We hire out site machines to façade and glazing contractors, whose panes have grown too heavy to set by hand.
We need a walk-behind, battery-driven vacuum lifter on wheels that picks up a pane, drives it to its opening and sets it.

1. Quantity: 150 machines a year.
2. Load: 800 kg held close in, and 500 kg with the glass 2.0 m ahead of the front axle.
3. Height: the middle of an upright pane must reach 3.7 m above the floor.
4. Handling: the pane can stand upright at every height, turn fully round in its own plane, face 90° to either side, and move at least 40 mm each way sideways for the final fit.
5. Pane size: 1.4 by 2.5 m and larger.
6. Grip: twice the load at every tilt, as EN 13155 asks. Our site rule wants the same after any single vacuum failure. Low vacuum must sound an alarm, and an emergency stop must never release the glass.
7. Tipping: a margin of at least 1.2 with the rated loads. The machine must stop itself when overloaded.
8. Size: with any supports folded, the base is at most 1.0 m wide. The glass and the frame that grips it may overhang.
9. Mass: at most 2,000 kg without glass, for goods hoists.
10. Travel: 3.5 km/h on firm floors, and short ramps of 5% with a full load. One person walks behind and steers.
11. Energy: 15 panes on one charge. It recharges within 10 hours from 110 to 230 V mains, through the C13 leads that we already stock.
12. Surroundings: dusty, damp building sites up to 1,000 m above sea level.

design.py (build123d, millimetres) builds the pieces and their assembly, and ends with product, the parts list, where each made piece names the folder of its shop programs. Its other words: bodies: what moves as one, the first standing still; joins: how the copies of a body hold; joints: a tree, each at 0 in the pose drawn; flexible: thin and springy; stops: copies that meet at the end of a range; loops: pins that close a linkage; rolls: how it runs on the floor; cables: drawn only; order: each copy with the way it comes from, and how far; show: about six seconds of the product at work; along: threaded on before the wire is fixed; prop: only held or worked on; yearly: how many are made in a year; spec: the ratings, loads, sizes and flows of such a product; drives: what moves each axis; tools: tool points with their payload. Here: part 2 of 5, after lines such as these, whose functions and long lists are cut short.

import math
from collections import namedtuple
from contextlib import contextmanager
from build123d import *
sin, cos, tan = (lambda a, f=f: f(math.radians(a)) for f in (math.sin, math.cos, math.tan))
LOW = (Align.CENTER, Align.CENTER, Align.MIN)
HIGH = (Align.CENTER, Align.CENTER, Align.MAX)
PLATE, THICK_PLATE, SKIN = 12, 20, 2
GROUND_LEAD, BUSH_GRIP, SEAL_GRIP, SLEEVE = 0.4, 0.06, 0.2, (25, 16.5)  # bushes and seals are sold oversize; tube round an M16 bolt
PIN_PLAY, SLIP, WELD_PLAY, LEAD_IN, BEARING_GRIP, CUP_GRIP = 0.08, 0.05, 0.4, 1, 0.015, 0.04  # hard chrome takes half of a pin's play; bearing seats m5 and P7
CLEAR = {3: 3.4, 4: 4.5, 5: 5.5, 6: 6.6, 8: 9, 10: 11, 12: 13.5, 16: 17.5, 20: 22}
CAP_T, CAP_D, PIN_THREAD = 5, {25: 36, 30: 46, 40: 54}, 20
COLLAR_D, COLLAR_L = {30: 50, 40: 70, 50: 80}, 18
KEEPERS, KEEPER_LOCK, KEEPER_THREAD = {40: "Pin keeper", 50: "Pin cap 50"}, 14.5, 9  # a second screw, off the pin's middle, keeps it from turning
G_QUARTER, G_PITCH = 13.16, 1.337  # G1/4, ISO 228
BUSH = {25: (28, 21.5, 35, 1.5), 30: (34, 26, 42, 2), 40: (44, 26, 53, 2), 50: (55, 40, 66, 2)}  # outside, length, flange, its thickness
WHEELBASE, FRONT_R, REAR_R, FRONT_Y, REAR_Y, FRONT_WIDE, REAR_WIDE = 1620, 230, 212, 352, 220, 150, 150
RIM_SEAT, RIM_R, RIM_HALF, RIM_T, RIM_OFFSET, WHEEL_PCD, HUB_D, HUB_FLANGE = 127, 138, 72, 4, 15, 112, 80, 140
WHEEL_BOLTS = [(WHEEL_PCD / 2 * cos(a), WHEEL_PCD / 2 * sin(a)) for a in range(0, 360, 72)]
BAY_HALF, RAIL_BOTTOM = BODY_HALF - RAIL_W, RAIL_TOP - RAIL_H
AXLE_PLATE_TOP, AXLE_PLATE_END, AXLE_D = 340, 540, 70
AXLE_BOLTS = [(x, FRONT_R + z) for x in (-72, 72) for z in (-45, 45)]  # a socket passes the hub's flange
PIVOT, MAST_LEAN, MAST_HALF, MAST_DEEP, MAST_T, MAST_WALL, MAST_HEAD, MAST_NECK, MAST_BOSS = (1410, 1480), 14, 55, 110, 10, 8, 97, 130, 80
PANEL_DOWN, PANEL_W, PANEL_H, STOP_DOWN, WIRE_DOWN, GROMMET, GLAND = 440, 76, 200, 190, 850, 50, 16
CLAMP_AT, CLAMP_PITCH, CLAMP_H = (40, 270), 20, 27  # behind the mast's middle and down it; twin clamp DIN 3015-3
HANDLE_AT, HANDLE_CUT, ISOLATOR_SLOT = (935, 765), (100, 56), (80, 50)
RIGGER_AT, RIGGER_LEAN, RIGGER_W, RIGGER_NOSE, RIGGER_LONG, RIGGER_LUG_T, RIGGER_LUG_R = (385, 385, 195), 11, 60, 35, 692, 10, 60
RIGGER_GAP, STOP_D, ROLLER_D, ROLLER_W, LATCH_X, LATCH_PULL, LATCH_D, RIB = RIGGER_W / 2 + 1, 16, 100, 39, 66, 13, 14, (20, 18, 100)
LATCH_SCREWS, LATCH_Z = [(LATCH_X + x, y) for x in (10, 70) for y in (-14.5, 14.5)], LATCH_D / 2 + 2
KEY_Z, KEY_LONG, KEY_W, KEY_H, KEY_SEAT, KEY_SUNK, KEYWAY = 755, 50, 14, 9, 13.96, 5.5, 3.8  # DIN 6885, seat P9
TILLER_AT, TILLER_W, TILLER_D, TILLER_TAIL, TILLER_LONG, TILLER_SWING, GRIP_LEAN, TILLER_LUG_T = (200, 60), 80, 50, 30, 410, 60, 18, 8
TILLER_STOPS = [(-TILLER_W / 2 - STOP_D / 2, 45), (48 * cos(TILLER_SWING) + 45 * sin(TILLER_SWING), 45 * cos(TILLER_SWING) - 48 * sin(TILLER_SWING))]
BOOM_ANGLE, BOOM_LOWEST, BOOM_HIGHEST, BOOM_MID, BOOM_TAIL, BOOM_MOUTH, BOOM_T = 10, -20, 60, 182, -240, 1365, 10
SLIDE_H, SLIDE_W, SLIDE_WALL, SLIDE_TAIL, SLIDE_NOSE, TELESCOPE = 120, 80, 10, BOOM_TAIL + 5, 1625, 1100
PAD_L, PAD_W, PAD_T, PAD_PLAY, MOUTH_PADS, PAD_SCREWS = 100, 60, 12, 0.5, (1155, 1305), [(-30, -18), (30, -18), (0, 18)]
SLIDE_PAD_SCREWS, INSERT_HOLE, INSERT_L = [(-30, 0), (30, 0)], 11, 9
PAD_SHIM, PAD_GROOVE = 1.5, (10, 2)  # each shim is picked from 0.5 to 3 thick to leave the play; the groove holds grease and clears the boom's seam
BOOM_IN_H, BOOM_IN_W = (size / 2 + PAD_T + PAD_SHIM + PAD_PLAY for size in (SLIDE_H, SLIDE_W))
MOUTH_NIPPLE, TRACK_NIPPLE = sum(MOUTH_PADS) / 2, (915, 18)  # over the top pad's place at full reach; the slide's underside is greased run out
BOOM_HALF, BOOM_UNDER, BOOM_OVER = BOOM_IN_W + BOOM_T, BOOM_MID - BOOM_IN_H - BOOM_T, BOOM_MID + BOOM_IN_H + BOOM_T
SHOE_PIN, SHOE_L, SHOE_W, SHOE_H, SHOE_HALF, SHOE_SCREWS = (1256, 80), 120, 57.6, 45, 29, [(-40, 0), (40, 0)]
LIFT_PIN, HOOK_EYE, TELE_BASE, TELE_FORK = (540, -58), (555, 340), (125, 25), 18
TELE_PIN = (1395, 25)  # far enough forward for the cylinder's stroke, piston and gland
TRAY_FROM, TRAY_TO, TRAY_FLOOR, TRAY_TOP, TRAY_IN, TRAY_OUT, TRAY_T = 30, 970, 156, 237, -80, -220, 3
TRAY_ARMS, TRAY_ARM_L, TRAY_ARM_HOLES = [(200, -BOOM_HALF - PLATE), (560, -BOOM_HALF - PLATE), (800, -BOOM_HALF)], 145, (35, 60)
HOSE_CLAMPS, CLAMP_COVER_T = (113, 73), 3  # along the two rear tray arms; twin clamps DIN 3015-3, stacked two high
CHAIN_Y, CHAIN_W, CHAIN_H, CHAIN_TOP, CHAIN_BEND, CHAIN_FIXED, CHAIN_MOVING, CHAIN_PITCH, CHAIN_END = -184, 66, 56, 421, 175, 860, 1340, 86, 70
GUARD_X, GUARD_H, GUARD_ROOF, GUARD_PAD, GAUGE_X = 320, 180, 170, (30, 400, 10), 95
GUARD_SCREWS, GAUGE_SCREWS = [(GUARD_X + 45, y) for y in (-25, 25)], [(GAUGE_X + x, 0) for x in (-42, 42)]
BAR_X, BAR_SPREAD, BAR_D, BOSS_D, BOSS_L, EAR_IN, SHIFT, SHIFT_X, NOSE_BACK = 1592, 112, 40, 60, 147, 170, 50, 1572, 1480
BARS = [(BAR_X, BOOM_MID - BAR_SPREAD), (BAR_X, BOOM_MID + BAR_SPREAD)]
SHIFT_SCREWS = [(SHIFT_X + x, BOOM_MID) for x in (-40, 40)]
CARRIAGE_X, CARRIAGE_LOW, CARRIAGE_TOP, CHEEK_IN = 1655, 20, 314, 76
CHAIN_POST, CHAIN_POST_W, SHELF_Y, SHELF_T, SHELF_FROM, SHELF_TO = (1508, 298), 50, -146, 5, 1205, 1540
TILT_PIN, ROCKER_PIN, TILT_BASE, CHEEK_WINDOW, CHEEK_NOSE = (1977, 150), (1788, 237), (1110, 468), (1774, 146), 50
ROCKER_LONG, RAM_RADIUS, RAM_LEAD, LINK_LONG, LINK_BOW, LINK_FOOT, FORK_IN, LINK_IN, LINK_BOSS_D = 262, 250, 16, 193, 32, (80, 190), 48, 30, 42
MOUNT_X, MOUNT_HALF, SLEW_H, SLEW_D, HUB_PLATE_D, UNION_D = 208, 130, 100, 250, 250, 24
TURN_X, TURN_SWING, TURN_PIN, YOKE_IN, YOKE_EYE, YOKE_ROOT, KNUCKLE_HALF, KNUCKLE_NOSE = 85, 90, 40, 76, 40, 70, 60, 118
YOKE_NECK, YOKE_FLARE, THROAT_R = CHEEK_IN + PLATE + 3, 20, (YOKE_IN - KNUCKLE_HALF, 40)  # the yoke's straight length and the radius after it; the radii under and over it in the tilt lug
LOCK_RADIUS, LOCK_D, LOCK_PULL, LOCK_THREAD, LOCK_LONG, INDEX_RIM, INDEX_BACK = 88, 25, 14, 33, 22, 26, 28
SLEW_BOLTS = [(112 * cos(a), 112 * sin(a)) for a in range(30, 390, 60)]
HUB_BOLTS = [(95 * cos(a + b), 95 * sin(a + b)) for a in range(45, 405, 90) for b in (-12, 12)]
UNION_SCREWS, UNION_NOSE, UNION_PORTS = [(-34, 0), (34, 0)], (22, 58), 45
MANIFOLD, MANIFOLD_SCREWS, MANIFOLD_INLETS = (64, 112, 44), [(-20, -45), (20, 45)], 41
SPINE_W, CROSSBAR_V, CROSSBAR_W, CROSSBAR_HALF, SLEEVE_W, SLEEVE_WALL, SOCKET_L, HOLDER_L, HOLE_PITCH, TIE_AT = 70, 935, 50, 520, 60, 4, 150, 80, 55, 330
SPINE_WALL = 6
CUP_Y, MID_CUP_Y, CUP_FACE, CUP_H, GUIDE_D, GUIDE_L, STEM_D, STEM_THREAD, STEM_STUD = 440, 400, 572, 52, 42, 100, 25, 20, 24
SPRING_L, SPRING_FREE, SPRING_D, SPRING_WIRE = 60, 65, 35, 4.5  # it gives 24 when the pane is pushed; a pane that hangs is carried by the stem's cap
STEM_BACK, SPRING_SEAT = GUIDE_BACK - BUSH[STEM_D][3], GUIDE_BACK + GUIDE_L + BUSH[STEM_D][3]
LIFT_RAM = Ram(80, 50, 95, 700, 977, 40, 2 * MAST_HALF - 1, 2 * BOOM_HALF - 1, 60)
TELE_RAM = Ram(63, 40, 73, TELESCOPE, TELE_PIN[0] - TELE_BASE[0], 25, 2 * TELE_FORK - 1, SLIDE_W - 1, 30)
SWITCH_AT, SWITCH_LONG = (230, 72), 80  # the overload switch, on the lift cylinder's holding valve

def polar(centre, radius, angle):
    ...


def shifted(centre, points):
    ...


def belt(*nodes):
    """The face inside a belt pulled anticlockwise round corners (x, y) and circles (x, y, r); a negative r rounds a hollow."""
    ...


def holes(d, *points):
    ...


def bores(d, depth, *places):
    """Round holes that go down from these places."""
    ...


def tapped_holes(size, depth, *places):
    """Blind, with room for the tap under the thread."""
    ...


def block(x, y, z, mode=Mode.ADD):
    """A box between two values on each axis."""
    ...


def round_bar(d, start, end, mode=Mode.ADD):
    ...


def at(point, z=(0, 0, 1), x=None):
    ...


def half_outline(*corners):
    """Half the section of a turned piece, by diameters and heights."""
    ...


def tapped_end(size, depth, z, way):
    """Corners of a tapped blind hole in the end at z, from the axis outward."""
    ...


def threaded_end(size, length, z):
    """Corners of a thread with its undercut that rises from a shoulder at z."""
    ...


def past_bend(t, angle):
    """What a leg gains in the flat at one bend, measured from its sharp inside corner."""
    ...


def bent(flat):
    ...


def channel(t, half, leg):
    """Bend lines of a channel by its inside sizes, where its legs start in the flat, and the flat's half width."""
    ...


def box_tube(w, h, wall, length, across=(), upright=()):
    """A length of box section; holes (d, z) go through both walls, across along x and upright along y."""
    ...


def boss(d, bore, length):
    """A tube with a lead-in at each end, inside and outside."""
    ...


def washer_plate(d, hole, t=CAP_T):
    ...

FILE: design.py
def make_tiller_lug():
    with BuildPart() as lug:
        with BuildSketch():
            add(belt((-66, -TILLER_AT[1]), (82, -TILLER_AT[1]), (*TILLER_STOPS[1], 18), (*TILLER_STOPS[0], 18)))
            holes(SLEEVE[1], (0, 0))
            holes(STOP_D + WELD_PLAY, *TILLER_STOPS)
        extrude(amount=TILLER_LUG_T)
    return lug.part


def make_tiller_stop():
    """Welded to one lug and free in the other, so that the pivot bolt can draw the lugs together."""
    with BuildPart() as bar:
        Cylinder(STOP_D / 2, TILLER_D + 4 + 2 * TILLER_LUG_T, align=LOW)
    return bar.part


def make_tiller_stem():
    return box_tube(TILLER_W, TILLER_D, 4, TILLER_TAIL + TILLER_LONG, upright=[(SLEEVE[0], TILLER_TAIL), (CLEAR[8], TILLER_TAIL + TILLER_LONG - 30)])


def make_tiller_sleeve():
    return washer_plate(*SLEEVE, TILLER_D)


# ---------------------------------------------------------------- Boom


def boom_flat(s):
    """Half of the outer boom, a channel; s is the side of the flat that becomes the top."""
    bends, _, edge = channel(BOOM_T, BOOM_IN_H, BOOM_IN_W)
    with BuildSketch() as blank:
        with Locations(((BOOM_TAIL + BOOM_MOUTH) / 2, 0)):
            Rectangle(BOOM_MOUTH - BOOM_TAIL, 2 * edge)
        with Locations((SHOE_PIN[0], -s * edge)):
            RectangleRounded(SHOE_L + 8, 2 * SHOE_HALF, 3, mode=Mode.SUBTRACT)
        holes(CLEAR[8], *((u + x, s * y) for u in MOUTH_PADS for x, y in PAD_SCREWS), *((MOUTH_PADS[1] + x, s * (edge - abs(y))) for x, y in PAD_SCREWS if s * y > 0))
        holes(6, (MOUTH_NIPPLE, 0), (TRACK_NIPPLE[0], s * (edge - TRACK_NIPPLE[1])))
    return blank.sketch, BOOM_T, bends


def make_left_boom_half():
    return bent(boom_flat(-1))


def make_right_boom_half():
    return bent(boom_flat(1))


def make_boom_cheek():
    low, top = BOOM_UNDER - 4, BOOM_OVER - 22
    with BuildPart() as plate:
        with BuildSketch():
            add(belt((0, 0, 112), (330, low - 60, -60), (410, low - 40, -40), (*LIFT_PIN, 48), (650, low), (690, low + 40), (690, top), (670, top + 30, -30), (*HOOK_EYE, 42),
                     (440, top + 30, -30), (BOOM_TAIL + 10, top), (BOOM_TAIL + 10, low + 40)))
            holes(COLLAR_D[50] + WELD_PLAY, (0, 0))
            holes(COLLAR_D[LIFT_RAM.pin] + WELD_PLAY, LIFT_PIN)
            holes(32, HOOK_EYE)
            holes(TELE_RAM.pin + 2, TELE_BASE)  # the telescope cylinder's pin goes in through it
        extrude(amount=PLATE)
    return plate.part


def make_boom_cap():
    with BuildPart() as cap:
        with BuildSketch():
            RectangleRounded(2 * BOOM_HALF - 4, BOOM_OVER - BOOM_UNDER - 4, 28)
        extrude(amount=BOOM_T)
    return cap.part


def make_telescope_lug():
    with BuildPart() as lug:
        with BuildSketch():
            add(belt((-10, BOOM_UNDER), (*TELE_BASE, 25), (TELE_BASE[0] + 25, BOOM_UNDER)))
            holes(TELE_RAM.pin, TELE_BASE)
        extrude(amount=PLATE)
    return lug.part


def make_shoe_lug():
    with BuildPart() as lug:
        with BuildSketch():
            add(belt((SHOE_PIN[0] - SHOE_L / 2 - 20, BOOM_UNDER), (*SHOE_PIN, 27), (SHOE_PIN[0] + SHOE_L / 2 + 20, BOOM_UNDER)))
            holes(25, SHOE_PIN)
        extrude(amount=PLATE)
    return lug.part


SHOE_RISE = BOOM_MID - SLIDE_H / 2 - SHOE_PIN[1] - PAD_T - 0.2  # from its pin to the face that takes its pad


def make_wear_shoe():
    with BuildPart() as shoe:
        with BuildSketch():
            Rectangle(SHOE_L, SHOE_H)
            holes(25, (0, SHOE_H / 2 - SHOE_RISE))
        extrude(amount=SHOE_W)
        tapped_holes(8, 13, *(at((x, SHOE_H / 2, SHOE_W / 2), (0, 1, 0)) for x, _ in SHOE_SCREWS))
    return shoe.part


def make_mouth_pad():
    with BuildPart() as pad:
        with BuildSketch():
            RectangleRounded(PAD_L, PAD_W, 6)
            holes(INSERT_HOLE, *PAD_SCREWS)
        extrude(amount=PAD_T)
    return pad.part


PAD_SINK = 24  # ISO 10642 M8, sunk 3 under the face


def screwed_pad(length, width, points):
    with BuildPart() as pad:
        with BuildSketch():
            RectangleRounded(length, width, 6)
        extrude(amount=PAD_T)
        with Locations(*((x, y, PAD_T) for x, y in points)):
            CounterSinkHole(CLEAR[8] / 2, PAD_SINK / 2, counter_sink_angle=90)
    return pad.part


def make_tail_pad():
    wide, deep = PAD_GROOVE
    with BuildPart() as pad:
        add(screwed_pad(PAD_L, PAD_W, SLIDE_PAD_SCREWS))
        block((-PAD_L, PAD_L), (-wide / 2, wide / 2), (PAD_T - deep, PAD_T), Mode.SUBTRACT)
    return pad.part


def make_shoe_pad():
    return screwed_pad(SHOE_L, 2 * SHOE_HALF - 2, SHOE_SCREWS)


def make_pad_shim():
    """One pattern for the pads at the mouth and at the tail."""
    with BuildPart() as shim:
        with BuildSketch():
            RectangleRounded(PAD_L, PAD_W, 6)
            holes(CLEAR[8], *PAD_SCREWS, *SLIDE_PAD_SCREWS)
        extrude(amount=PAD_SHIM)
    return shim.part


def make_tray_arm():
    with BuildPart() as arm:
        with BuildSketch():
            add(belt((-25, 0), (25, 0), (10, TRAY_ARM_L - 10, 10), (-10, TRAY_ARM_L - 10, 10)))
            holes(8, *((0, y) for y in TRAY_ARM_HOLES))
            holes(6, *((0, y) for y in HOSE_CLAMPS))
        extrude(amount=PLATE)
    return arm.part


TRAY_MID = (TRAY_IN + TRAY_OUT) / 2
CHAIN_SCREWS = [(CHAIN_END / 2, y) for y in (-18, 18)]


def tray_flat():
    bends, _, edge = channel(TRAY_T, (TRAY_IN - TRAY_OUT) / 2, TRAY_TOP - TRAY_FLOOR)
    with BuildSketch() as blank:
        with Locations(((TRAY_FROM + TRAY_TO) / 2, 0)):
            Rectangle(TRAY_TO - TRAY_FROM, 2 * edge)
        holes(CLEAR[8], *((u, y - h - TRAY_MID) for u, y in TRAY_ARMS for h in TRAY_ARM_HOLES))
        holes(CLEAR[8], *shifted((CHAIN_FIXED, CHAIN_Y - TRAY_MID), CHAIN_SCREWS))
        with Locations((CHAIN_FIXED + CHAIN_END + 12, 0)):
            RectangleRounded(30, 124, 3, mode=Mode.SUBTRACT)  # for the chain's couplings
    return blank.sketch, TRAY_T, bends


def make_chain_tray():
    return bent(tray_flat())


def make_tray_end():
    with BuildPart() as end:
        with BuildSketch():
            RectangleRounded(TRAY_IN - TRAY_OUT + 2 * TRAY_T, TRAY_TOP - TRAY_FLOOR + TRAY_T, 7)
        extrude(amount=TRAY_T)
    return end.part


def make_guard_pad():
    front, end, t = GUARD_PAD
    with BuildPart() as pad:
        with BuildSketch():
            with Locations(((front + end) / 2, 0)):
                RectangleRounded(end - front, 72, 10)
            holes(8, *GUARD_SCREWS, *GAUGE_SCREWS)
        extrude(amount=t)
    return pad.part


def guard_flat():
    """A Z: its upright stays flat, the roof folds back over the gauges and the foot forward."""
    gain = past_bend(TRAY_T, 90)
    roof, foot = GUARD_H / 2 + gain, -GUARD_H / 2 - gain
    with BuildSketch() as blank:
        with Locations((0, (GUARD_ROOF - 70) / 2)):
            RectangleRounded(110, GUARD_H + 4 * gain + GUARD_ROOF + 70, 10)
        holes(CLEAR[8], *((y, foot - gain - (x - GUARD_X - TRAY_T)) for x, y in GUARD_SCREWS))
    return blank.sketch, TRAY_T, [(roof, -90), (foot, 90)]


def make_gauge_guard():
    return bent(guard_flat())


def make_slide_tube():
    pad = [PAD_L / 2 + x for x, _ in SLIDE_PAD_SCREWS]
    return box_tube(SLIDE_H, SLIDE_W, SLIDE_WALL, SLIDE_NOSE - SLIDE_TAIL, across=[(8, z) for z in pad], upright=[*((8, z) for z in pad), (50, SHIFT_X - SLIDE_TAIL)])


def make_nose_plate():
    with BuildPart() as plate:
        with BuildSketch():
            add(belt((*TELE_PIN, 27), (*BARS[0], 41), (*BARS[1], 39), (NOSE_BACK - 10 + 12, BARS[1][1] + 27, 12), (NOSE_BACK - 30, 105, -30)))
            holes(BOSS_D + WELD_PLAY, *BARS)
            holes(50, (SHIFT_X, BOOM_MID))
            holes(TELE_RAM.pin, TELE_PIN)
            holes(10, *SHIFT_SCREWS)
        extrude(amount=PLATE)
    return plate.part


def make_guide_boss():
    return boss(BOSS_D, BUSH[BAR_D][0], BOSS_L)


def make_chain_post():
    return box_tube(CHAIN_POST_W, CHAIN_POST_W, 4, -SHELF_Y - SHELF_T - SLIDE_W / 2 - PLATE, across=[(8, 45)])


SHELF_LEVEL = CHAIN_TOP - CHAIN_H / 2 - SHELF_T  # its underside


def chain_shelf_flat():
    line = SHELF_Y - CHAIN_Y + past_bend(SHELF_T, 90)
    down = lambda w: -(line + past_bend(SHELF_T, 90) + SHELF_LEVEL - w)
    with BuildSketch() as blank:
        add(belt((SHELF_FROM + 8, down(360) + 8, 8), (1400, down(360)), (1418, down(265) + 8, 8), (SHELF_TO - 8, down(265) + 8, 8), (SHELF_TO - 8, CHAIN_W / 2 - 8, 8), (SHELF_FROM + 8, CHAIN_W / 2 - 8, 8)))
        holes(CLEAR[8], *shifted((CHAIN_MOVING, 0), CHAIN_SCREWS))
    return blank.sketch, SHELF_T, [(-line, -90)]


def make_chain_shelf():
    return bent(chain_shelf_flat())


# ---------------------------------------------------------------- Side shift and tilt


def make_carriage_plate():
    with BuildPart() as plate:
        with BuildSketch():
            with Locations((0, (CARRIAGE_LOW + CARRIAGE_TOP) / 2)):
                RectangleRounded(2 * (EAR_IN + THICK_PLATE), CARRIAGE_TOP - CARRIAGE_LOW, 6)
        extrude(amount=THICK_PLATE)
    return plate.part


def carriage_ear(*middle):
    with BuildPart() as ear:
        with BuildSketch():
            add(belt((*BARS[0], 38), (CARRIAGE_X, CARRIAGE_LOW + 8), (CARRIAGE_X, CARRIAGE_TOP - 8), (*BARS[1], 38), *middle))
            holes(BAR_D, *BARS)
            if not middle:
                holes(CLEAR[12], (SHIFT_X, BOOM_MID))
        extrude(amount=THICK_PLATE)
    return ear.part


def make_left_ear():
    """Open in the middle, where the shift cylinder stands through it."""
    return carriage_ear((SHIFT_X + 12, BOOM_MID + 42, -22), (SHIFT_X + 12, BOOM_MID - 42, -22))


def make_right_ear():
    return carriage_ear()


def make_head_cheek():
    back = CARRIAGE_X + THICK_PLATE
    with BuildPart() as cheek:
        with BuildSketch():
            add(belt((back, 70), (*TILT_PIN, CHEEK_NOSE), (1540, 412, 100), (*TILT_BASE, 44), (1520, 364, -60), (back, CARRIAGE_TOP + 8)))
            holes(COLLAR_D[30] + WELD_PLAY, TILT_PIN, ROCKER_PIN, TILT_BASE)
            holes(70, CHEEK_WINDOW)
        extrude(amount=PLATE)
    return cheek.part


def make_tilt_boss():
    return boss(BOSS_D, BUSH[30][0], BOSS_L)


def make_rocker_plate():
    ram = polar((0, 0), RAM_RADIUS, RAM_LEAD)
    with BuildPart() as rocker:
        with BuildSketch():
            add(belt((0, 0, 44), (140, -215, -205), (ROCKER_LONG, 0, 28), (*ram, 28), (160, 28, 58)))
            holes(BOSS_D + WELD_PLAY, (0, 0))
            holes(25, (ROCKER_LONG, 0), ram)
            holes(22, (115, 30), (180, 36))
        extrude(amount=PLATE)
    return rocker.part


def make_link_plate():
    with BuildPart() as link:
        with BuildSketch():
            SlotArc(Edge.make_three_point_arc((0, 0), (LINK_LONG / 2, LINK_BOW), (LINK_LONG, 0)), 62)
            holes(LINK_BOSS_D + WELD_PLAY, (0, 0), (LINK_LONG, 0))
        extrude(amount=PLATE)
    return link.part


LINK_BOSS_L = 2 * (FORK_IN - BUSH[25][3]) - 1


def make_link_boss():
    return boss(LINK_BOSS_D, BUSH[25][0], LINK_BOSS_L)


def make_tilt_lug():
    """The throat under its horn lets the yoke pass, and stops it at the end of the side turn."""
    throat, (under, over) = TURN_X - YOKE_EYE, THROAT_R
    with BuildPart() as lug:
        with BuildSketch():
            add(belt((0, -KNUCKLE_HALF), (KNUCKLE_NOSE, -KNUCKLE_HALF), (KNUCKLE_NOSE, KNUCKLE_HALF), (throat + under, KNUCKLE_HALF + under, -under), (throat + over, YOKE_IN + THICK_PLATE + 8, -over),
                     (*LINK_FOOT, 28), (10, 105, 46), (0, 0, 46)))
            holes(BOSS_D + WELD_PLAY, (0, 0))
            holes(25, LINK_FOOT)
        extrude(amount=PLATE)
    return lug.part


def make_knuckle_web():
    with BuildPart() as web:
        with BuildSketch():
            add(belt((-TURN_X, -FORK_IN), (0, 0, FORK_IN), (-TURN_X, FORK_IN)))
            holes(BOSS_D + WELD_PLAY, (0, 0))
        extrude(amount=PLATE)
    return web.part

def make_index_plate():
    """The lock's bolt holds the pane ahead, or along either side."""
    with BuildPart() as plate:
        with BuildSketch():
            Circle(rim := LOCK_RADIUS + INDEX_RIM)
            with Locations((-INDEX_BACK - rim, 0)):
                Rectangle(2 * rim, 2 * rim, mode=Mode.SUBTRACT)  # the head cheeks pass here
            with Locations((-TURN_X / 2, 0)):
                Rectangle(TURN_X, 2 * (FORK_IN + PLATE))
            holes(BOSS_D + WELD_PLAY, (0, 0))
            with PolarLocations(LOCK_RADIUS, 3, -TURN_SWING, 3 * TURN_SWING):
                SlotOverall(LOCK_D + 2, LOCK_D + 0.4, mode=Mode.SUBTRACT)  # radial, to take up the weldment's error
        extrude(amount=PLATE)
    return plate.part


def make_upper_yoke_plate():
    """Turned aside, its straight neck passes the noses of the head cheeks at every tilt."""
    side = [(YOKE_NECK, YOKE_EYE + YOKE_FLARE, -YOKE_FLARE), (MOUNT_X - TURN_X, YOKE_ROOT, 0)]
    with BuildPart() as plate:
        with BuildSketch():
            add(belt((0, 0, YOKE_EYE), *((x, -y, r) for x, y, r in side), *side[::-1]))
            holes(TURN_PIN, (0, 0))
        extrude(amount=THICK_PLATE)
    return plate.part


def make_lower_yoke_plate():
    with BuildPart() as plate:
        add(make_upper_yoke_plate())
        bores(LOCK_THREAD, THICK_PLATE, (LOCK_RADIUS, 0, THICK_PLATE))
    return plate.part


def make_slew_mount():
    with BuildPart() as mount:
        with BuildSketch():
            Circle(MOUNT_HALF)
            holes(CLEAR[12], *SLEW_BOLTS)
            holes(2 * UNION_D + 2, (0, 0))
            holes(6, *UNION_SCREWS)
        extrude(amount=THICK_PLATE)
    return mount.part


# ---------------------------------------------------------------- Pins: each is tapped at both ends for its caps


def pin(d, length, lead=LEAD_IN):
    d -= PIN_PLAY
    with BuildPart() as bar:
        with BuildSketch(Plane.XZ):
            half_outline(*tapped_end(10, PIN_THREAD, 0, 1), (d - 2 * lead, 0), (d, lead), (d, length - lead), (d - 2 * lead, length), *tapped_end(10, PIN_THREAD, length, -1)[::-1])
        revolve(axis=Axis.Z)
    return bar.part


def kept_pin(d, length):
    with BuildPart() as bar:
        add(pin(d, length))
        tapped_holes(6, KEEPER_THREAD, at((KEEPER_LOCK, 0, 0), (0, 0, -1)), (KEEPER_LOCK, 0, length))
    return bar.part


def keeper_screws(d):
    return [(s * (d + COLLAR_D[d]) / 4, 0) for s in (-1, 1)]


def kept_collar(d):
    with BuildPart() as collar:
        add(boss(COLLAR_D[d], d, COLLAR_L))
        tapped_holes(6, KEEPER_THREAD, *((x, y, COLLAR_L) for x, y in keeper_screws(d)))
    return collar.part


def keeper(d):
    """A lozenge that is screwed to the pin and to its collar."""
    with BuildPart() as plate:
        with BuildSketch():
            for ear in keeper_screws(d):
                add(belt((0, 0, d / 2 + 3), (*ear, 8)))
            holes(CLEAR[10], (0, 0))
            holes(CLEAR[6], (0, KEEPER_LOCK), *keeper_screws(d))
        extrude(amount=CAP_T)
    return plate.part


PINS = {"Boom pin": (50, 2 * (BOOM_HALF + COLLAR_L)), "Lift rod pin": (40, 2 * (BOOM_HALF + COLLAR_L)), "Lift base pin": (40, 2 * (MAST_HALF + COLLAR_L)),
        "Guide bar": (BAR_D, 2 * (EAR_IN + THICK_PLATE)), "Tilt pin": (30, 2 * (CHEEK_IN + COLLAR_L)), "Link pin": (25, 2 * (FORK_IN + PLATE)),
        "Turn pin": (TURN_PIN, 2 * (YOKE_IN + THICK_PLATE)), "Nose pin": (25, SLIDE_W + 2 * PLATE), "Short pin": (25, 2 * (SHOE_HALF + PLATE)), "Telescope pin": (25, 2 * (TELE_FORK + PLATE))}


def make_boom_pin():
    return kept_pin(*PINS["Boom pin"])


def make_lift_rod_pin():
    return kept_pin(*PINS["Lift rod pin"])


def make_lift_base_pin():
    return kept_pin(*PINS["Lift base pin"])


def make_guide_bar():
    return pin(*PINS["Guide bar"], lead=GROUND_LEAD)


def make_tilt_pin():
    return pin(*PINS["Tilt pin"])


def make_link_pin():
    return pin(*PINS["Link pin"])


def make_turn_pin():
    return pin(*PINS["Turn pin"])


def make_nose_pin():
    return pin(*PINS["Nose pin"])


def make_short_pin():
    return pin(*PINS["Short pin"])


def make_telescope_pin():
    return pin(*PINS["Telescope pin"])


def make_collar_30():
    return boss(COLLAR_D[30], 30, COLLAR_L)


def make_collar_40():
    return kept_collar(40)


def make_collar_50():
    return kept_collar(50)


def make_pin_cap_25():
    return washer_plate(CAP_D[25], CLEAR[10])


def make_pin_cap_30():
    return washer_plate(CAP_D[30], CLEAR[10])


def make_pin_cap_40():
    return washer_plate(CAP_D[40], CLEAR[10])


def make_pin_cap_50():
    return keeper(50)


def make_pin_keeper():
    return keeper(40)


# ---------------------------------------------------------------- Cup frame

SPINE_HALF, CROSSBAR_HOLE = CROSSBAR_V - SLEEVE_W / 2, 11.5  # the ball of a detent pin passes it
SOCKET_HOLES = [SOCKET_L / 2 + k * HOLE_PITCH for k in (-1, 0, 1)]


def make_hub_plate():
    with BuildPart() as plate:
        with BuildSketch():
            Circle(HUB_PLATE_D / 2)
            holes(CLEAR[12], *HUB_BOLTS)
            holes(UNION_D + 6, (0, 0))
        extrude(amount=PLATE)
    return plate.part


def make_spine():
    with BuildPart() as spine:
        spare = [(CLEAR[10], SPINE_HALF + s * v) for s in (-1, 1) for v in range(7 * HOLE_PITCH, 16 * HOLE_PITCH, 2 * HOLE_PITCH)]  # further crossbars are bolted through these
        add(box_tube(SPINE_W, SPINE_W, SPINE_WALL, 2 * SPINE_HALF, across=[(UNION_D + 1, SPINE_HALF), *spare]))
        bores(4, SPINE_WALL + 1, *(at((SPINE_W / 2, x, SPINE_HALF + v), (1, 0, 0)) for x, v in MANIFOLD_SCREWS))
    return spine.part


def make_socket():
    return box_tube(SLEEVE_W, SLEEVE_W, SLEEVE_WALL, SOCKET_L, across=[(CLEAR[10], z) for z in SOCKET_HOLES])


def make_crossbar():
    return box_tube(CROSSBAR_W, CROSSBAR_W, 4, 2 * CROSSBAR_HALF, across=[(CROSSBAR_HOLE if k else CLEAR[10], CROSSBAR_HALF + k * HOLE_PITCH) for k in range(-9, 10)])


HALF_BAR_ROOT = SPINE_W / 2 + 2


def make_half_crossbar():
    row = [(CLEAR[10], 3 * HOLE_PITCH), *((CROSSBAR_HOLE, MID_CUP_Y + k * HOLE_PITCH) for k in range(-3, 2))]
    return box_tube(CROSSBAR_W, CROSSBAR_W, 4, CROSSBAR_HALF - HALF_BAR_ROOT, across=[(d, y - HALF_BAR_ROOT) for d, y in row])


SLIDER_PLAY = (SLEEVE_W - CROSSBAR_W) / 2 - SLEEVE_WALL


def make_cup_slider():
    """A detent pin carries the load along the crossbar; the hand screw takes up the play."""
    with BuildPart() as slider:
        add(box_tube(SLEEVE_W, SLEEVE_W, SLEEVE_WALL, HOLDER_L))
        bores(CLEAR[10], SLEEVE_WALL + 1, at((0, SLEEVE_W / 2, HOLDER_L / 2), (0, 1, 0)))
        round_bar(10.2, (-SLEEVE_W, -SLIDER_PLAY, HOLDER_L / 2), (SLEEVE_W, -SLIDER_PLAY, HOLDER_L / 2), Mode.SUBTRACT)  # for the detent pin
    return slider.part


def make_stem_guide():
    return boss(GUIDE_D, BUSH[STEM_D][0], GUIDE_L)


STEM_LONG = CUP_FACE - CUP_H - STEM_BACK


def make_cup_stem():
    d = STEM_D - PIN_PLAY
    with BuildPart() as stem:
        with BuildSketch(Plane.XZ):
            half_outline(*tapped_end(10, PIN_THREAD, 0, 1), (d - 2, 0), (d, 1), (d, STEM_LONG), *threaded_end(STEM_THREAD, STEM_STUD, STEM_LONG))
        revolve(axis=Axis.Z)
    return stem.part


SPACER_LONG = CUP_FACE - CUP_H - SPRING_SEAT - SPRING_L


def make_stem_spacer():
    with BuildPart() as spacer:
        Cylinder(SPRING_D / 2, SPACER_LONG, align=LOW)
        Cylinder(SPRING_D / 2 - SPRING_WIRE, SPACER_LONG, align=LOW, mode=Mode.SUBTRACT)
    return spacer.part


def make_cup_spring():
    with BuildPart() as spring:
        Cylinder(SPRING_D / 2, SPRING_L, align=LOW)
        Cylinder(SPRING_D / 2 - SPRING_WIRE, SPRING_L, align=LOW, mode=Mode.SUBTRACT)
    return spring.part


# ---------------------------------------------------------------- Bought: fasteners and bearings

ACROSS_FLATS = {3: 5.5, 6: 10, 8: 13, 10: 16, 12: 18, 16: 24, 20: 30}
HEX_HEAD, NUT_HIGH = {8: 5.3, 10: 6.4, 12: 7.5, 16: 10, 20: 12.5}, {3: 2.4, 6: 5.2, 8: 6.8, 10: 8.4, 12: 10.8, 16: 14.8, 20: 18}
SHOULDER_SCREW = {10: (8, 13, 16, 7, 5)}  # thread and its length, head and its height, key
KEY = {3: 2.5, 4: 3, 6: 5, 8: 6, 10: 8, 12: 10}


def hexagon(across_flats, z, height, mode=Mode.ADD):
    add(Solid.extrude(Face(Wire.make_polygon([(*polar((0, 0), across_flats / 2 / cos(30), a), z) for a in range(0, 360, 60)])), (0, 0, height)), mode=mode)


def make_hex_bolt(d, length):
    with BuildPart() as bolt:
        hexagon(ACROSS_FLATS[d], 0, HEX_HEAD[d])
        Cylinder(d / 2, length, align=HIGH)
    return bolt.part


def make_cap_screw(d, length):
    with BuildPart() as screw:
        Cylinder({3: 5.5, 4: 7, 6: 10, 8: 13, 10: 16, 12: 18}[d] / 2, d, align=LOW)
        Cylinder(d / 2, length, align=HIGH)
        hexagon(KEY[d], d / 2, d, Mode.SUBTRACT)
    return screw.part


def make_button_screw(d, length):
    head, high, key = {4: (7.6, 2.2, 2.5), 6: (10.5, 3.3, 4), 8: (14, 4.4, 5), 10: (17.5, 5.5, 6)}[d]
    with BuildPart() as screw:
        with BuildSketch(Plane.XZ):
            half_outline((0, -length), (d, -length), (d, 0), (head, 0), (head, 0.2 * high), (0.8 * head, 0.65 * high), (1.2 * key, high), (0, high))
        revolve(axis=Axis.Z)
        hexagon(key, 0.35 * high, high, Mode.SUBTRACT)
    return screw.part


def make_countersunk_screw(d, length):
    with BuildPart() as screw:
        with BuildSketch(Plane.XZ):
            half_outline((0, -length), (d, -length), (d, -0.62 * d), (2.24 * d, 0), (0, 0))
        revolve(axis=Axis.Z)
        hexagon({3: 2, 8: 5}[d], -0.375 * d, d, Mode.SUBTRACT)
    return screw.part


def make_nut(d, nylon=False):
    with BuildPart() as nut:
        hexagon(ACROSS_FLATS[d], 0, NUT_HIGH[d])
        if nylon:
            Cylinder(0.46 * ACROSS_FLATS[d], NUT_HIGH[d] + max(0.3 * d, 1.6), align=LOW)
        Cylinder(d / 2, 4 * d, mode=Mode.SUBTRACT)
    return nut.part


def make_threaded_rod(d, length):
    with BuildPart() as rod:
        Cylinder(d / 2, length, align=HIGH)
    return rod.part


def make_shoulder_screw(d, length):
    thread, long, head, high, key = SHOULDER_SCREW[d]
    with BuildPart() as screw:
        with BuildSketch(Plane.XZ):
            half_outline((0, -length - long), (thread, -length - long), (thread, -length), (d, -length), (d, 0), (head, 0), (head, high), (0, high))
        revolve(axis=Axis.Z)
        hexagon(key, high / 2, high, Mode.SUBTRACT)
    return screw.part


def make_grommet(wide, high, wall):
    """For a hole of that size, round or with round corners, in a wall that lies about z = 0."""
    def outline(grow):
        return Face(Wire.make_circle(wide / 2 + grow)) if wide == high else belt(*((x * (wide / 2 - 12), y * (high / 2 - 12), 12 + grow) for x, y in ((-1, -1), (1, -1), (1, 1), (-1, 1))))

    with BuildPart() as grommet:
        extrude(outline(1.5), amount=wall / 2 + 2, both=True)
        extrude(outline(1.5) - outline(0), amount=wall / 2, both=True, mode=Mode.SUBTRACT)
        extrude(outline(-4), amount=wall, both=True, mode=Mode.SUBTRACT)
    return grommet.part


def make_cable_gland():
    """M16 x 1.5, drawn tight on its lead."""
    with BuildPart() as gland:
        with BuildSketch(Plane.XZ):
            half_outline((0, -6), (GLAND, -6), (GLAND, 0), (17, 0), (17, 16), (12, 21), (0, 21))
        revolve(axis=Axis.Z)
        hexagon(18, 0, 5)
        hexagon(18, 6, 7.5)
        bores(6, 27, (0, 0, 21))
    return gland.part


def make_bush(d):
    outside, length, flange, t = BUSH[d]
    with BuildPart() as bush:
        with BuildSketch(Plane.XZ):
            half_outline((d + 0.03, t - length), (outside + BUSH_GRIP, t - length), (outside + BUSH_GRIP, 0), (flange, 0), (flange, t), (d + 0.03, t))
        revolve(axis=Axis.Z)
    return bush.part


# Taper roller bearing 30210
SPINDLE_BORE = 50  # bore
SPINDLE_OD = 90  # outside diameter
SPINDLE_T = 21.75  # width in all, back to back
SPINDLE_B = 20  # width of the inner ring
SPINDLE_CW = 17  # width of the outer ring
SPINDLE_RI = 1.5  # inner ring: corner radius at the back, smallest
SPINDLE_RO = 1.5  # outer ring: corner radius at the back, smallest
SPINDLE_ROLLER = 9.4  # roller diameter, middle
SPINDLE_N = 20  # rollers
SPINDLE_ANGLE = 15.996  # outer raceway from the axis
SPINDLE_LEAN = 14.12  # roller axis from the shaft's axis
SPINDLE_APEX = -127.99  # height where the cones meet
SPINDLE_S = 143.474  # from there to the roller's middle


def make_spindle_outer_ring():
    slope = math.tan(math.radians(SPINDLE_ANGLE))
    with BuildPart() as ring:
        Cylinder(SPINDLE_OD / 2, SPINDLE_CW, align=(Align.CENTER, Align.CENTER, Align.MIN))
        fillet(ring.edges().filter_by(GeomType.CIRCLE).sort_by(Axis.Z)[0], SPINDLE_RO)
        Cone(0.04 - SPINDLE_APEX * slope, 0.04 + (SPINDLE_CW - SPINDLE_APEX) * slope, SPINDLE_CW, align=(Align.CENTER, Align.CENTER, Align.MIN), mode=Mode.SUBTRACT)
    return ring.part


def make_spindle_inner_ring():
    half = math.radians(SPINDLE_ANGLE - SPINDLE_LEAN)  # the roller's own taper
    slope = math.tan(math.radians(SPINDLE_LEAN) - half)
    long = 0.68 * SPINDLE_B
    low, high = SPINDLE_T - 0.87 * SPINDLE_B, SPINDLE_T - 0.19 * SPINDLE_B  # the raceway lies between two ribs
    r_low, r_high = (low - SPINDLE_APEX) * slope + 0.05, (high - SPINDLE_APEX) * slope + 0.05
    cage = (SPINDLE_BORE + SPINDLE_OD) / 4 + 0.2 * SPINDLE_ROLLER
    flare = 0.41 * SPINDLE_B * math.tan(math.radians(SPINDLE_LEAN))
    with BuildPart() as ring:
        with Locations((0, 0, (low + high) / 2)):
            Cone(cage - flare, cage + flare, 0.82 * SPINDLE_B)
            Cone(cage - flare - 0.12 * SPINDLE_ROLLER, cage + flare - 0.12 * SPINDLE_ROLLER, 0.82 * SPINDLE_B, mode=Mode.SUBTRACT)
        with Locations(*[Rot(0, 0, 360 * k / SPINDLE_N) * Pos(0, 0, SPINDLE_APEX) * Rot(0, SPINDLE_LEAN, 0) * Pos(0, 0, SPINDLE_S) for k in range(SPINDLE_N)]):
            Cone((SPINDLE_S - long / 2) * math.tan(half), (SPINDLE_S + long / 2) * math.tan(half), long)
        with BuildSketch(Plane.XZ):
            Polygon((SPINDLE_BORE / 2, SPINDLE_T - SPINDLE_B), (r_low + 0.12 * SPINDLE_ROLLER, SPINDLE_T - SPINDLE_B), (r_low + 0.12 * SPINDLE_ROLLER, low), (r_low, low), (r_high, high),
                    (r_high + 0.35 * SPINDLE_ROLLER, high), (r_high + 0.35 * SPINDLE_ROLLER, SPINDLE_T), (SPINDLE_BORE / 2, SPINDLE_T), align=None)
        revolve(axis=Axis.Z)
        fillet(ring.edges().filter_by(GeomType.CIRCLE).group_by(Axis.Z)[-1].sort_by(SortBy.RADIUS)[0], SPINDLE_RI)
    return ring.part


# Taper roller bearing 30206
HUB_BORE = 30  # bore
HUB_OD = 62  # outside diameter
HUB_T = 17.25  # width in all, back to back
HUB_B = 16  # width of the inner ring
HUB_CW = 14  # width of the outer ring
HUB_RI = 1  # inner ring: corner radius at the back, smallest
HUB_RO = 1.0  # outer ring: corner radius at the back, smallest
HUB_ROLLER = 7.5  # roller diameter, middle
HUB_N = 16  # rollers
HUB_ANGLE = 13.856  # outer raceway from the axis
HUB_LEAN = 11.927  # roller axis from the shaft's axis
HUB_APEX = -100.123  # height where the cones meet
HUB_S = 111.295  # from there to the roller's middle


def make_hub_outer_ring():
    slope = math.tan(math.radians(HUB_ANGLE))
    with BuildPart() as ring:
        Cylinder(HUB_OD / 2, HUB_CW, align=(Align.CENTER, Align.CENTER, Align.MIN))
        fillet(ring.edges().filter_by(GeomType.CIRCLE).sort_by(Axis.Z)[0], HUB_RO)
        Cone(0.04 - HUB_APEX * slope, 0.04 + (HUB_CW - HUB_APEX) * slope, HUB_CW, align=(Align.CENTER, Align.CENTER, Align.MIN), mode=Mode.SUBTRACT)
    return ring.part


def make_hub_inner_ring():
    half = math.radians(HUB_ANGLE - HUB_LEAN)  # the roller's own taper
    slope = math.tan(math.radians(HUB_LEAN) - half)
    long = 0.68 * HUB_B
    low, high = HUB_T - 0.87 * HUB_B, HUB_T - 0.19 * HUB_B  # the raceway lies between two ribs
    r_low, r_high = (low - HUB_APEX) * slope + 0.05, (high - HUB_APEX) * slope + 0.05
    cage = (HUB_BORE + HUB_OD) / 4 + 0.2 * HUB_ROLLER
    flare = 0.41 * HUB_B * math.tan(math.radians(HUB_LEAN))
    with BuildPart() as ring:
        with Locations((0, 0, (low + high) / 2)):
            Cone(cage - flare, cage + flare, 0.82 * HUB_B)
            Cone(cage - flare - 0.12 * HUB_ROLLER, cage + flare - 0.12 * HUB_ROLLER, 0.82 * HUB_B, mode=Mode.SUBTRACT)
        with Locations(*[Rot(0, 0, 360 * k / HUB_N) * Pos(0, 0, HUB_APEX) * Rot(0, HUB_LEAN, 0) * Pos(0, 0, HUB_S) for k in range(HUB_N)]):
            Cone((HUB_S - long / 2) * math.tan(half), (HUB_S + long / 2) * math.tan(half), long)
        with BuildSketch(Plane.XZ):
            Polygon((HUB_BORE / 2, HUB_T - HUB_B), (r_low + 0.12 * HUB_ROLLER, HUB_T - HUB_B), (r_low + 0.12 * HUB_ROLLER, low), (r_low, low), (r_high, high),
                    (r_high + 0.35 * HUB_ROLLER, high), (r_high + 0.35 * HUB_ROLLER, HUB_T), (HUB_BORE / 2, HUB_T), align=None)
        revolve(axis=Axis.Z)
        fillet(ring.edges().filter_by(GeomType.CIRCLE).group_by(Axis.Z)[-1].sort_by(SortBy.RADIUS)[0], HUB_RI)
    return ring.part


def make_shaft_seal(d, bore, wide):
    outside = bore + SEAL_GRIP
    with BuildPart() as seal:
        with BuildSketch(Plane.XZ):
            half_outline((d + 4, 0), (outside, 0), (outside, wide), (outside - 3, wide), (outside - 3, 2), (d + 5, 2), (d + 4, wide - 1), (d, wide - 2))
        revolve(axis=Axis.Z)
    return seal.part


def make_key():
    with BuildPart() as key:
        with BuildSketch():
            SlotOverall(KEY_LONG - 0.04, KEY_W - 0.02)
        extrude(amount=KEY_H)
    return key.part


DETENT_PIN_D = 10  # pin diameter
DETENT_PIN_GRIP = 60  # grip length, shoulder to ball
DETENT_PIN_TIP = 9.5  # length past the grip
DETENT_PIN_BALL = 4  # ball diameter
DETENT_PIN_OUT = 0.7  # how far the ball stands out
DETENT_PIN_SHOULDER = 14  # shoulder diameter
DETENT_PIN_ST = 3  # shoulder thickness
DETENT_PIN_TAB = 10  # height of the flattened end above the shoulder
DETENT_PIN_TT = 5  # thickness of the flattened end
DETENT_PIN_EYE = 3.1  # hole for the ring
DETENT_PIN_WIRE = 2  # ring wire
DETENT_PIN_RING = 25  # ring, outer diameter


def make_detent_pin_pin():
    up, down = (Align.CENTER, Align.CENTER, Align.MIN), (Align.CENTER, Align.CENTER, Align.MAX)
    with BuildPart() as pin:
        Cylinder(DETENT_PIN_D / 2, DETENT_PIN_ST + DETENT_PIN_TAB, align=up)
        fillet(pin.edges().sort_by(Axis.Z)[-1], 0.8)
        with Locations((DETENT_PIN_TT / 2 + DETENT_PIN_D, 0, DETENT_PIN_ST), (-DETENT_PIN_TT / 2 - DETENT_PIN_D, 0, DETENT_PIN_ST)):  # flats at the end
            Box(2 * DETENT_PIN_D, 2 * DETENT_PIN_D, DETENT_PIN_TAB, align=up, mode=Mode.SUBTRACT)
        with Locations(Location((0, 0, DETENT_PIN_ST + DETENT_PIN_TAB - DETENT_PIN_EYE / 2 - 1.5), (0, 90, 0))):
            Cylinder(DETENT_PIN_EYE / 2, 2 * DETENT_PIN_D, mode=Mode.SUBTRACT)
        Cylinder(DETENT_PIN_SHOULDER / 2, DETENT_PIN_ST, align=up)
        chamfer(pin.edges().filter_by(GeomType.CIRCLE).group_by(SortBy.RADIUS)[-1], 0.3)
        Cylinder(DETENT_PIN_D / 2, DETENT_PIN_GRIP + DETENT_PIN_TIP, align=down)
        chamfer(pin.edges().sort_by(Axis.Z)[0], 0.15 * DETENT_PIN_D)
        with Locations((DETENT_PIN_D / 2 + DETENT_PIN_OUT - DETENT_PIN_BALL / 2, 0, -DETENT_PIN_GRIP - DETENT_PIN_BALL / 2)):
            Sphere(DETENT_PIN_BALL / 2)
    return pin.part


def make_detent_pin_ring():
    with BuildPart() as ring:
        middle = DETENT_PIN_ST + DETENT_PIN_TAB - DETENT_PIN_EYE / 2 - 1.5 + (DETENT_PIN_RING - DETENT_PIN_WIRE) / 2
        with Locations(Location((0, 0, middle), (90, 0, 0))):
            Torus((DETENT_PIN_RING - DETENT_PIN_WIRE) / 2, DETENT_PIN_WIRE / 2)
    return ring.part


GREASE_NIPPLE_D = 6  # thread, major diameter
GREASE_NIPPLE_DEEP = 5.5  # length of the thread
GREASE_NIPPLE_AF = 7  # hexagon, across flats
GREASE_NIPPLE_BODY = 3  # height of the hexagon
GREASE_NIPPLE_ANGLE = 0  # the head's lean from the thread's axis
GREASE_NIPPLE_Z = 3  # height at which the head's axis leaves the thread's
GREASE_NIPPLE_OUT = 0  # along the head's axis to its foot
GREASE_NIPPLE_HEAD = 6.5  # diameter of the head's bead, which the coupler grips


def make_grease_nipple_nipple():
    lean = math.radians(GREASE_NIPPLE_ANGLE)
    along = (math.sin(lean), 0, math.cos(lean))
    with BuildPart() as nipple:
        Cylinder(GREASE_NIPPLE_D / 2, GREASE_NIPPLE_DEEP, align=(Align.CENTER, Align.CENTER, Align.MAX))
        chamfer(nipple.edges().group_by(Axis.Z)[0], 0.6)
        with BuildSketch():
            RegularPolygon(GREASE_NIPPLE_AF / 2, 6, major_radius=False, rotation=30)  # a flat faces +x
        extrude(amount=GREASE_NIPPLE_BODY)
        with BuildSketch(Plane(origin=(0, 0, GREASE_NIPPLE_Z), x_dir=(along[2], 0, -along[0]), z_dir=(0, -1, 0))):  # half the head
            f = GREASE_NIPPLE_OUT
            Polygon((0, 0), (3, 0), (3, f), (2.45, f + 1.4), (2.45, f + 2.8), (GREASE_NIPPLE_HEAD / 2, f + 3.8), (GREASE_NIPPLE_HEAD / 2, f + 4.9), (1.6, f + 7.5), (0, f + 7.5), align=None)
        revolve(axis=Axis((0, 0, GREASE_NIPPLE_Z), along))
        with Locations(Plane(origin=(0, 0, GREASE_NIPPLE_Z), x_dir=(along[2], 0, -along[0]), z_dir=along).offset(GREASE_NIPPLE_OUT + 7.5)):
            Cylinder(1, 1, mode=Mode.SUBTRACT)
            with Locations((0, 0, -0.9)):
                Sphere(0.9)  # the ball that closes it
        with Locations((0, 0, -GREASE_NIPPLE_DEEP)):
            Cylinder(1.25, GREASE_NIPPLE_DEEP + GREASE_NIPPLE_Z, align=(Align.CENTER, Align.CENTER, Align.MIN), mode=Mode.SUBTRACT)
    return nipple.part


def make_tube_clamp(d):
    with BuildPart() as clamp:
        with BuildSketch():
            RectangleRounded(CLAMP_PITCH + 18, 30, 3)
            holes(CLEAR[6], (0, 0))
        extrude(amount=CLAMP_H)
        for s in (-1, 1):
            round_bar(d, (s * CLAMP_PITCH / 2, -15, CLAMP_H / 2), (s * CLAMP_PITCH / 2, 15, CLAMP_H / 2), Mode.SUBTRACT)
    return clamp.part


def make_clamp_cover():
    with BuildPart() as cover:
        with BuildSketch():
            RectangleRounded(CLAMP_PITCH + 14, 30, 3)
            holes(CLEAR[6], (0, 0))
        extrude(amount=CLAMP_COVER_T)
    return cover.part


def make_cover_handle():
    """Its flange lies on z = 0, and a barb on each long side snaps behind the sheet."""
    long, high = (size - 0.4 for size in HANDLE_CUT)
    with BuildPart() as handle:
        with BuildSketch():
            RectangleRounded(long + 12, high + 12, 8)
        extrude(amount=2)
        with BuildSketch():
            RectangleRounded(long, high, 4)
        extrude(amount=-20)
        with BuildSketch(Plane.YZ):
            Polygon((-high / 2, -SKIN - 5), (high / 2, -SKIN - 5), (high / 2 + 0.7, -SKIN - 0.1), (-high / 2 - 0.7, -SKIN - 0.1), align=None)
        extrude(amount=long / 4, both=True)
        with BuildSketch(Plane.XY.offset(2)):
            RectangleRounded(long - 4, high - 4, 3)
        extrude(amount=-20, mode=Mode.SUBTRACT)
        block((2 - long / 2, long / 2 - 2), (high / 2 - 16, high / 2 - 1), (0, 2))  # the lip that the fingers take
    return handle.part


def make_star_knob():
    with BuildPart() as knob:
        with BuildSketch(Plane.XY.offset(17)) as star:
            Circle(25)
            with PolarLocations(28, 7):
                Circle(7.5, mode=Mode.SUBTRACT)
            fillet(star.vertices(), 3)
        extrude(amount=15)
        Cylinder(9, 17, align=LOW)
        Cylinder(5, 20, align=HIGH)
    return knob.part


# ---------------------------------------------------------------- Bought: wheels and drive


def make_rim():
    dish, t = -RIM_OFFSET, RIM_T
    seat, lip, well = 2 * RIM_SEAT, 2 * RIM_R, 2 * RIM_SEAT - 26
    with BuildPart() as rim:
        with BuildSketch(Plane.XZ):
            half_outline((HUB_D + 0.4, dish), (150, dish), (176, dish + 14), (well - 2 * t, dish + 14), (well - 2 * t, -30), (seat - 2 * t, -44), (seat - 2 * t, -RIM_HALF + 3), (seat, -RIM_HALF),
                         (lip, -RIM_HALF), (lip, t - RIM_HALF), (seat, t - RIM_HALF), (seat, -42), (well, -28), (well, 28), (seat, 42), (seat, RIM_HALF - t), (lip, RIM_HALF - t), (lip, RIM_HALF),
                         (seat, RIM_HALF), (seat - 2 * t, RIM_HALF - 3), (seat - 2 * t, 44), (well - 2 * t, 30), (well - 2 * t, dish + 14 + t), (174, dish + 14 + t), (148, dish + t), (HUB_D + 0.4, dish + t))
        revolve(axis=Axis.Z)
        bores(CLEAR[12], 2 * t, *((x, y, dish + t + 1) for x, y in WHEEL_BOLTS))
        round_bar(11, (-RIM_SEAT + 9, 0, 36), (-RIM_SEAT + 26, 0, 56))  # valve
    return rim.part


def tyre(radius, width, pitches, deep):
    """Lugs stand in four rows, the outer ones over the shoulders."""
    bead, half, root, pitch = RIM_HALF - RIM_T, width / 2, radius - deep, 360 / pitches
    with BuildPart() as rubber:
        with BuildSketch(Plane.XZ):
            wall = (RIM_R + root) / 2
            add(belt((RIM_SEAT, -bead), (RIM_R + 1, -bead), (wall, 28 - half, 26), (root - 14, 11 - half), (root, 28 - half), (root, half - 28), (root - 14, half - 11),
                     (wall, half - 28, 26), (RIM_R + 1, bead), (RIM_SEAT, bead)))
        revolve(axis=Axis.Z)
        lugs = []
        for s, turn in ((-1, 0.1), (1, 0.35)):
            shoulder = [(root - 28, half - 16), (root - 28, half - 1), (radius - 20, half - 2), (radius - 5, half - 16), (radius, half - 40), (root - 3, half - 40)]
            section = Face(Wire.make_polygon([(r, 0, s * z) for r, z in shoulder]))
            lugs.append(Solid.revolve(section, 0.56 * pitch, Axis.Z).rotate(Axis.Z, turn * pitch))
            stud = (Pos(radius - deep / 2, 0, s * (half - 42) / 2) * Rot(25 * s, 0, 0) * Solid.make_box(2 * deep, 32, 20).translate((-deep, -16, -10)))
            lugs.append(stud.intersect(Solid.make_cylinder(radius, width).translate((0, 0, -half))).solid().rotate(Axis.Z, (0.5 - 0.12 * s) * pitch))
        add([lug.rotate(Axis.Z, k * pitch) for k in range(pitches) for lug in lugs])
    return rubber.part


def make_front_tyre():
    return tyre(FRONT_R, FRONT_WIDE, 20, 11)


def make_rear_tyre():
    return tyre(REAR_R, REAR_WIDE, 22, 6)


AXLE_END, MOTOR_AT = 310, (95, 105)


def make_transaxle():
    """About the axle; the differential and the gear train lie in the drum, the brake on the motor's end."""
    flange, (x, z) = BAY_HALF - PLATE, MOTOR_AT
    with BuildPart() as axle:
        with BuildSketch(Plane.XZ.offset(-100)):
            add(belt((0, 0, 80), (x, z, 74)))
        extrude(amount=110)
        fillet(axle.edges().filter_by(Axis.Y, reverse=True), 8)
        round_bar(AXLE_D, (0, -AXLE_END, 0), (0, AXLE_END, 0))
        round_bar(136, (x, -180, z), (x, 0, z))
        round_bar(110, (x, -230, z), (x, -180, z))
        block((x - 35, x + 35), (-150, -50), (z + 55, z + 90))  # terminal box
        for s in (-1, 1):
            block((-92, 92), (s * (flange - 16), s * flange), (-64, 64))
            bores(12, 16, *(at((u, s * flange, w - FRONT_R), (0, s, 0)) for u, w in AXLE_BOLTS))
            bores(40.1, 160, at((0, s * AXLE_END, 0), (0, s, 0)))
    return axle.part


def make_drive_hub():
    """A half shaft with its flange; z = 0 is the face that takes the rim."""
    face = FRONT_Y - RIM_OFFSET
    with BuildPart() as hub:
        with BuildSketch(Plane.XZ):
            half_outline((0, AXLE_END - 159 - face), (40, AXLE_END - 159 - face), (40, AXLE_END + 0.5 - face), (64, AXLE_END + 0.5 - face), (64, -14), (HUB_FLANGE, -14), (HUB_FLANGE, 0),
                         (HUB_D, 0), (HUB_D, 8), (68, 10), (64, 34), (54, 40), (0, 40))
        revolve(axis=Axis.Z)
        bores(12, 14, *WHEEL_BOLTS)
    return hub.part


def make_latch_body():
    with BuildPart() as body:
        block((0, 80), (-21, 21), (0, 2))
        block((0, 80), (-LATCH_Z, LATCH_Z), (0, 2 * LATCH_Z + 2))
        round_bar(LATCH_D + 0.2, (-1, 0, LATCH_Z), (81, 0, LATCH_Z), Mode.SUBTRACT)
        block((30, 38 + LATCH_PULL), (-4.2, 4.2), (LATCH_Z, 21), Mode.SUBTRACT)
        bores(CLEAR[6], 2, *((x - LATCH_X, y, 2) for x, y in LATCH_SCREWS))
    return body.part


def make_latch_bolt():
    with BuildPart() as bolt:
        round_bar(LATCH_D, (RIGGER_LUG_R - 11 - LATCH_X, 0, LATCH_Z), (84, 0, LATCH_Z))
        block((30, 38), (-4, 4), (LATCH_Z, 32))
        round_bar(8, (34, -18, 32), (34, 18, 32))
    return bolt.part


def make_lock_body():
    """z = 0 is the face that it is screwed into; the spring lies in the hexagon."""
    with BuildPart() as body:
        Cylinder(LOCK_THREAD / 2, LOCK_LONG, align=HIGH)
        hexagon(36, 0, 40)
        bores(LOCK_D + 0.1, 34 + LOCK_LONG, (0, 0, 34))
        bores(8.1, 40, (0, 0, 40))
    return body.part


def make_lock_bolt():
    tip = -LOCK_LONG - LOCK_PULL
    with BuildPart() as bolt:
        with BuildSketch(Plane.XZ):
            half_outline((0, tip), (LOCK_D - 2, tip), (LOCK_D, tip + 1), (LOCK_D, 34 - LOCK_PULL), (8, 34 - LOCK_PULL), (8, 40), (18, 40), (18, 56), (34, 64), (34, 72), (24, 78), (0, 78))
        revolve(axis=Axis.Z)
    return bolt.part


GRIP_FRAME = Rot(0, GRIP_LEAN, 0)


def make_tiller_head():
    """z = 0 is the top of the stem. A waisted body with a grip loop on each side."""
    with BuildPart() as head:
        for z, deep, wide, r in ((14, 84, 60, 14), (70, 80, 78, 24), (150, 88, 110, 30), (230, 92, 124, 34), (272, 70, 110, 28)):
            with BuildSketch(Plane(GRIP_FRAME * Pos(0, 0, z))):
                RectangleRounded(deep, wide, r)
        loft()
        with BuildSketch():
            RectangleRounded(TILLER_W + 4, TILLER_D + 8, 10)
        extrude(amount=34)
        with BuildSketch():
            RectangleRounded(TILLER_W - 9, TILLER_D - 9, 5)
        extrude(amount=-55)
        round_bar(8, (0, -30, -30), (0, 30, -30), Mode.SUBTRACT)
        for s in (-1, 1):
            with BuildLine(Plane(GRIP_FRAME * Plane.YZ.offset(14).location)) as loop:
                FilletPolyline((s * 40, 205), (s * 200, 190), (s * 185, 90), (s * 15, 58), radius=40)
            with BuildSketch(Plane(loop.line @ 0, z_dir=loop.line % 0)):
                Circle(16)
            sweep(path=loop.line)
    return head.part

def make_throttle():
    """One of the butterfly's two paddles; they share a spindle, which the head's faces hold."""
    with BuildPart() as paddle:
        with BuildSketch():
            add(belt((0, 0, 20), (-34, 30, 10), (-44, -6, 10)))
        extrude(amount=34)
        fillet(paddle.edges().group_by(Axis.Z)[-1], 6)
    return paddle.part


def make_belly_button():
    with BuildPart() as button:
        for z, deep, wide, r in ((0, 70, 110, 28), (22, 66, 100, 28), (38, 36, 70, 16)):
            with BuildSketch(Plane.XY.offset(z)):
                RectangleRounded(deep, wide, r)
        loft()
    return button.part


# ---------------------------------------------------------------- Bought: hydraulics


def eye_radius(pin_d):
    return 0.9 * pin_d


def eye_bore(pin_d, wide, bushes):
    """Bore and width of an eye; the bushes' flanges make up the rest of that width."""
    return (BUSH[pin_d][0], wide - 2 * BUSH[pin_d][3]) if bushes else (pin_d + 0.1, wide)


def barrel(ram, bushes=True):
    """Along x from its base pin, with the load-holding valve on the +y side."""
    neck, front = eye_radius(ram.pin) + 4, ram.closed - ram.bare
    room, r, (bore, wide) = neck + 12, ram.tube / 2, eye_bore(ram.pin, ram.base_eye, bushes)
    with BuildPart() as tube:
        round_bar(ram.tube, (neck, 0, 0), (front, 0, 0))
        chamfer(tube.edges().filter_by(GeomType.CIRCLE), 3)
        Cylinder(eye_radius(ram.pin), wide)
        block((0, neck + 1), (-0.6 * ram.pin, 0.6 * ram.pin), (-15, 15))
        block((neck + 90, neck + 190), (r - 8, r + 42), (-20, 20))
        round_bar(ram.bore, (room, 0, 0), (room + 0.7 * ram.bore + ram.stroke, 0, 0), Mode.SUBTRACT)
        round_bar(ram.rod + 0.1, (room, 0, 0), (front, 0, 0), Mode.SUBTRACT)
        Cylinder(bore / 2, wide, mode=Mode.SUBTRACT)
    return tube.part


def make_lift_barrel():
    with BuildPart() as tube:
        add(barrel(LIFT_RAM))
        bores(G_QUARTER, 14, at((*SWITCH_AT, 0), (1, 0, 0)))
    return tube.part


def piston_rod(ram, pin_d=None, bushes=True):
    room, pin_d = eye_radius(ram.pin) + 16, pin_d or ram.pin
    bore, wide = eye_bore(pin_d, ram.rod_eye, bushes)
    with BuildPart() as rod:
        round_bar(ram.bore - 0.1, (room, 0, 0), (room + 0.7 * ram.bore, 0, 0))
        round_bar(ram.rod, (room, 0, 0), (ram.closed, 0, 0))
        with Locations((ram.closed, 0)):
            Cylinder(eye_radius(pin_d), wide)
            Cylinder(bore / 2, wide, mode=Mode.SUBTRACT)
    return rod.part


def make_overload_switch():
    with BuildPart() as switch:
        Cylinder(G_QUARTER / 2, 12, align=HIGH)
        hexagon(27, 0, 20)
        Cylinder(13, SWITCH_LONG - 25, align=LOW)
        Cylinder(9, SWITCH_LONG, align=LOW)  # its plug
    return switch.part


SHIFT_BACK, SHIFT_FLANGE, SHIFT_PORTS = -215, -SLIDE_W / 2 - PLATE, (-10, 14)


def make_shift_barrel():
    with BuildPart() as tube:
        round_bar(48, (0, 0, SHIFT_BACK), (0, 0, SHIFT_FLANGE + 18))
        block((-52, 52), (-28, 28), (SHIFT_FLANGE - 10, SHIFT_FLANGE))
        block((-62, -15), (-26, 26), (SHIFT_BACK, SHIFT_BACK + 50))  # load-holding valve
        for w in SHIFT_PORTS:
            round_bar(19, (-62, w, SHIFT_BACK + 25), (-130, w, SHIFT_BACK + 25))  # hose ferrules
        bores(CLEAR[10], 10, *((x - SHIFT_X, 0, SHIFT_FLANGE) for x, _ in SHIFT_SCREWS))
        round_bar(40, (0, 0, SHIFT_BACK + 12), (0, 0, SHIFT_BACK + 42 + 2 * SHIFT), Mode.SUBTRACT)
        round_bar(22.1, (0, 0, SHIFT_BACK + 12), (0, 0, 0), Mode.SUBTRACT)
    return tube.part


def make_shift_rod():
    with BuildPart() as rod:
        round_bar(39.9, (0, 0, SHIFT_BACK + 12 + SHIFT), (0, 0, SHIFT_BACK + 42 + SHIFT))
        round_bar(22, (0, 0, SHIFT_BACK + 12 + SHIFT), (0, 0, EAR_IN))
        bores(12, 26, (0, 0, EAR_IN))
    return rod.part


WORM_AT, WORM_Z = -140, 48
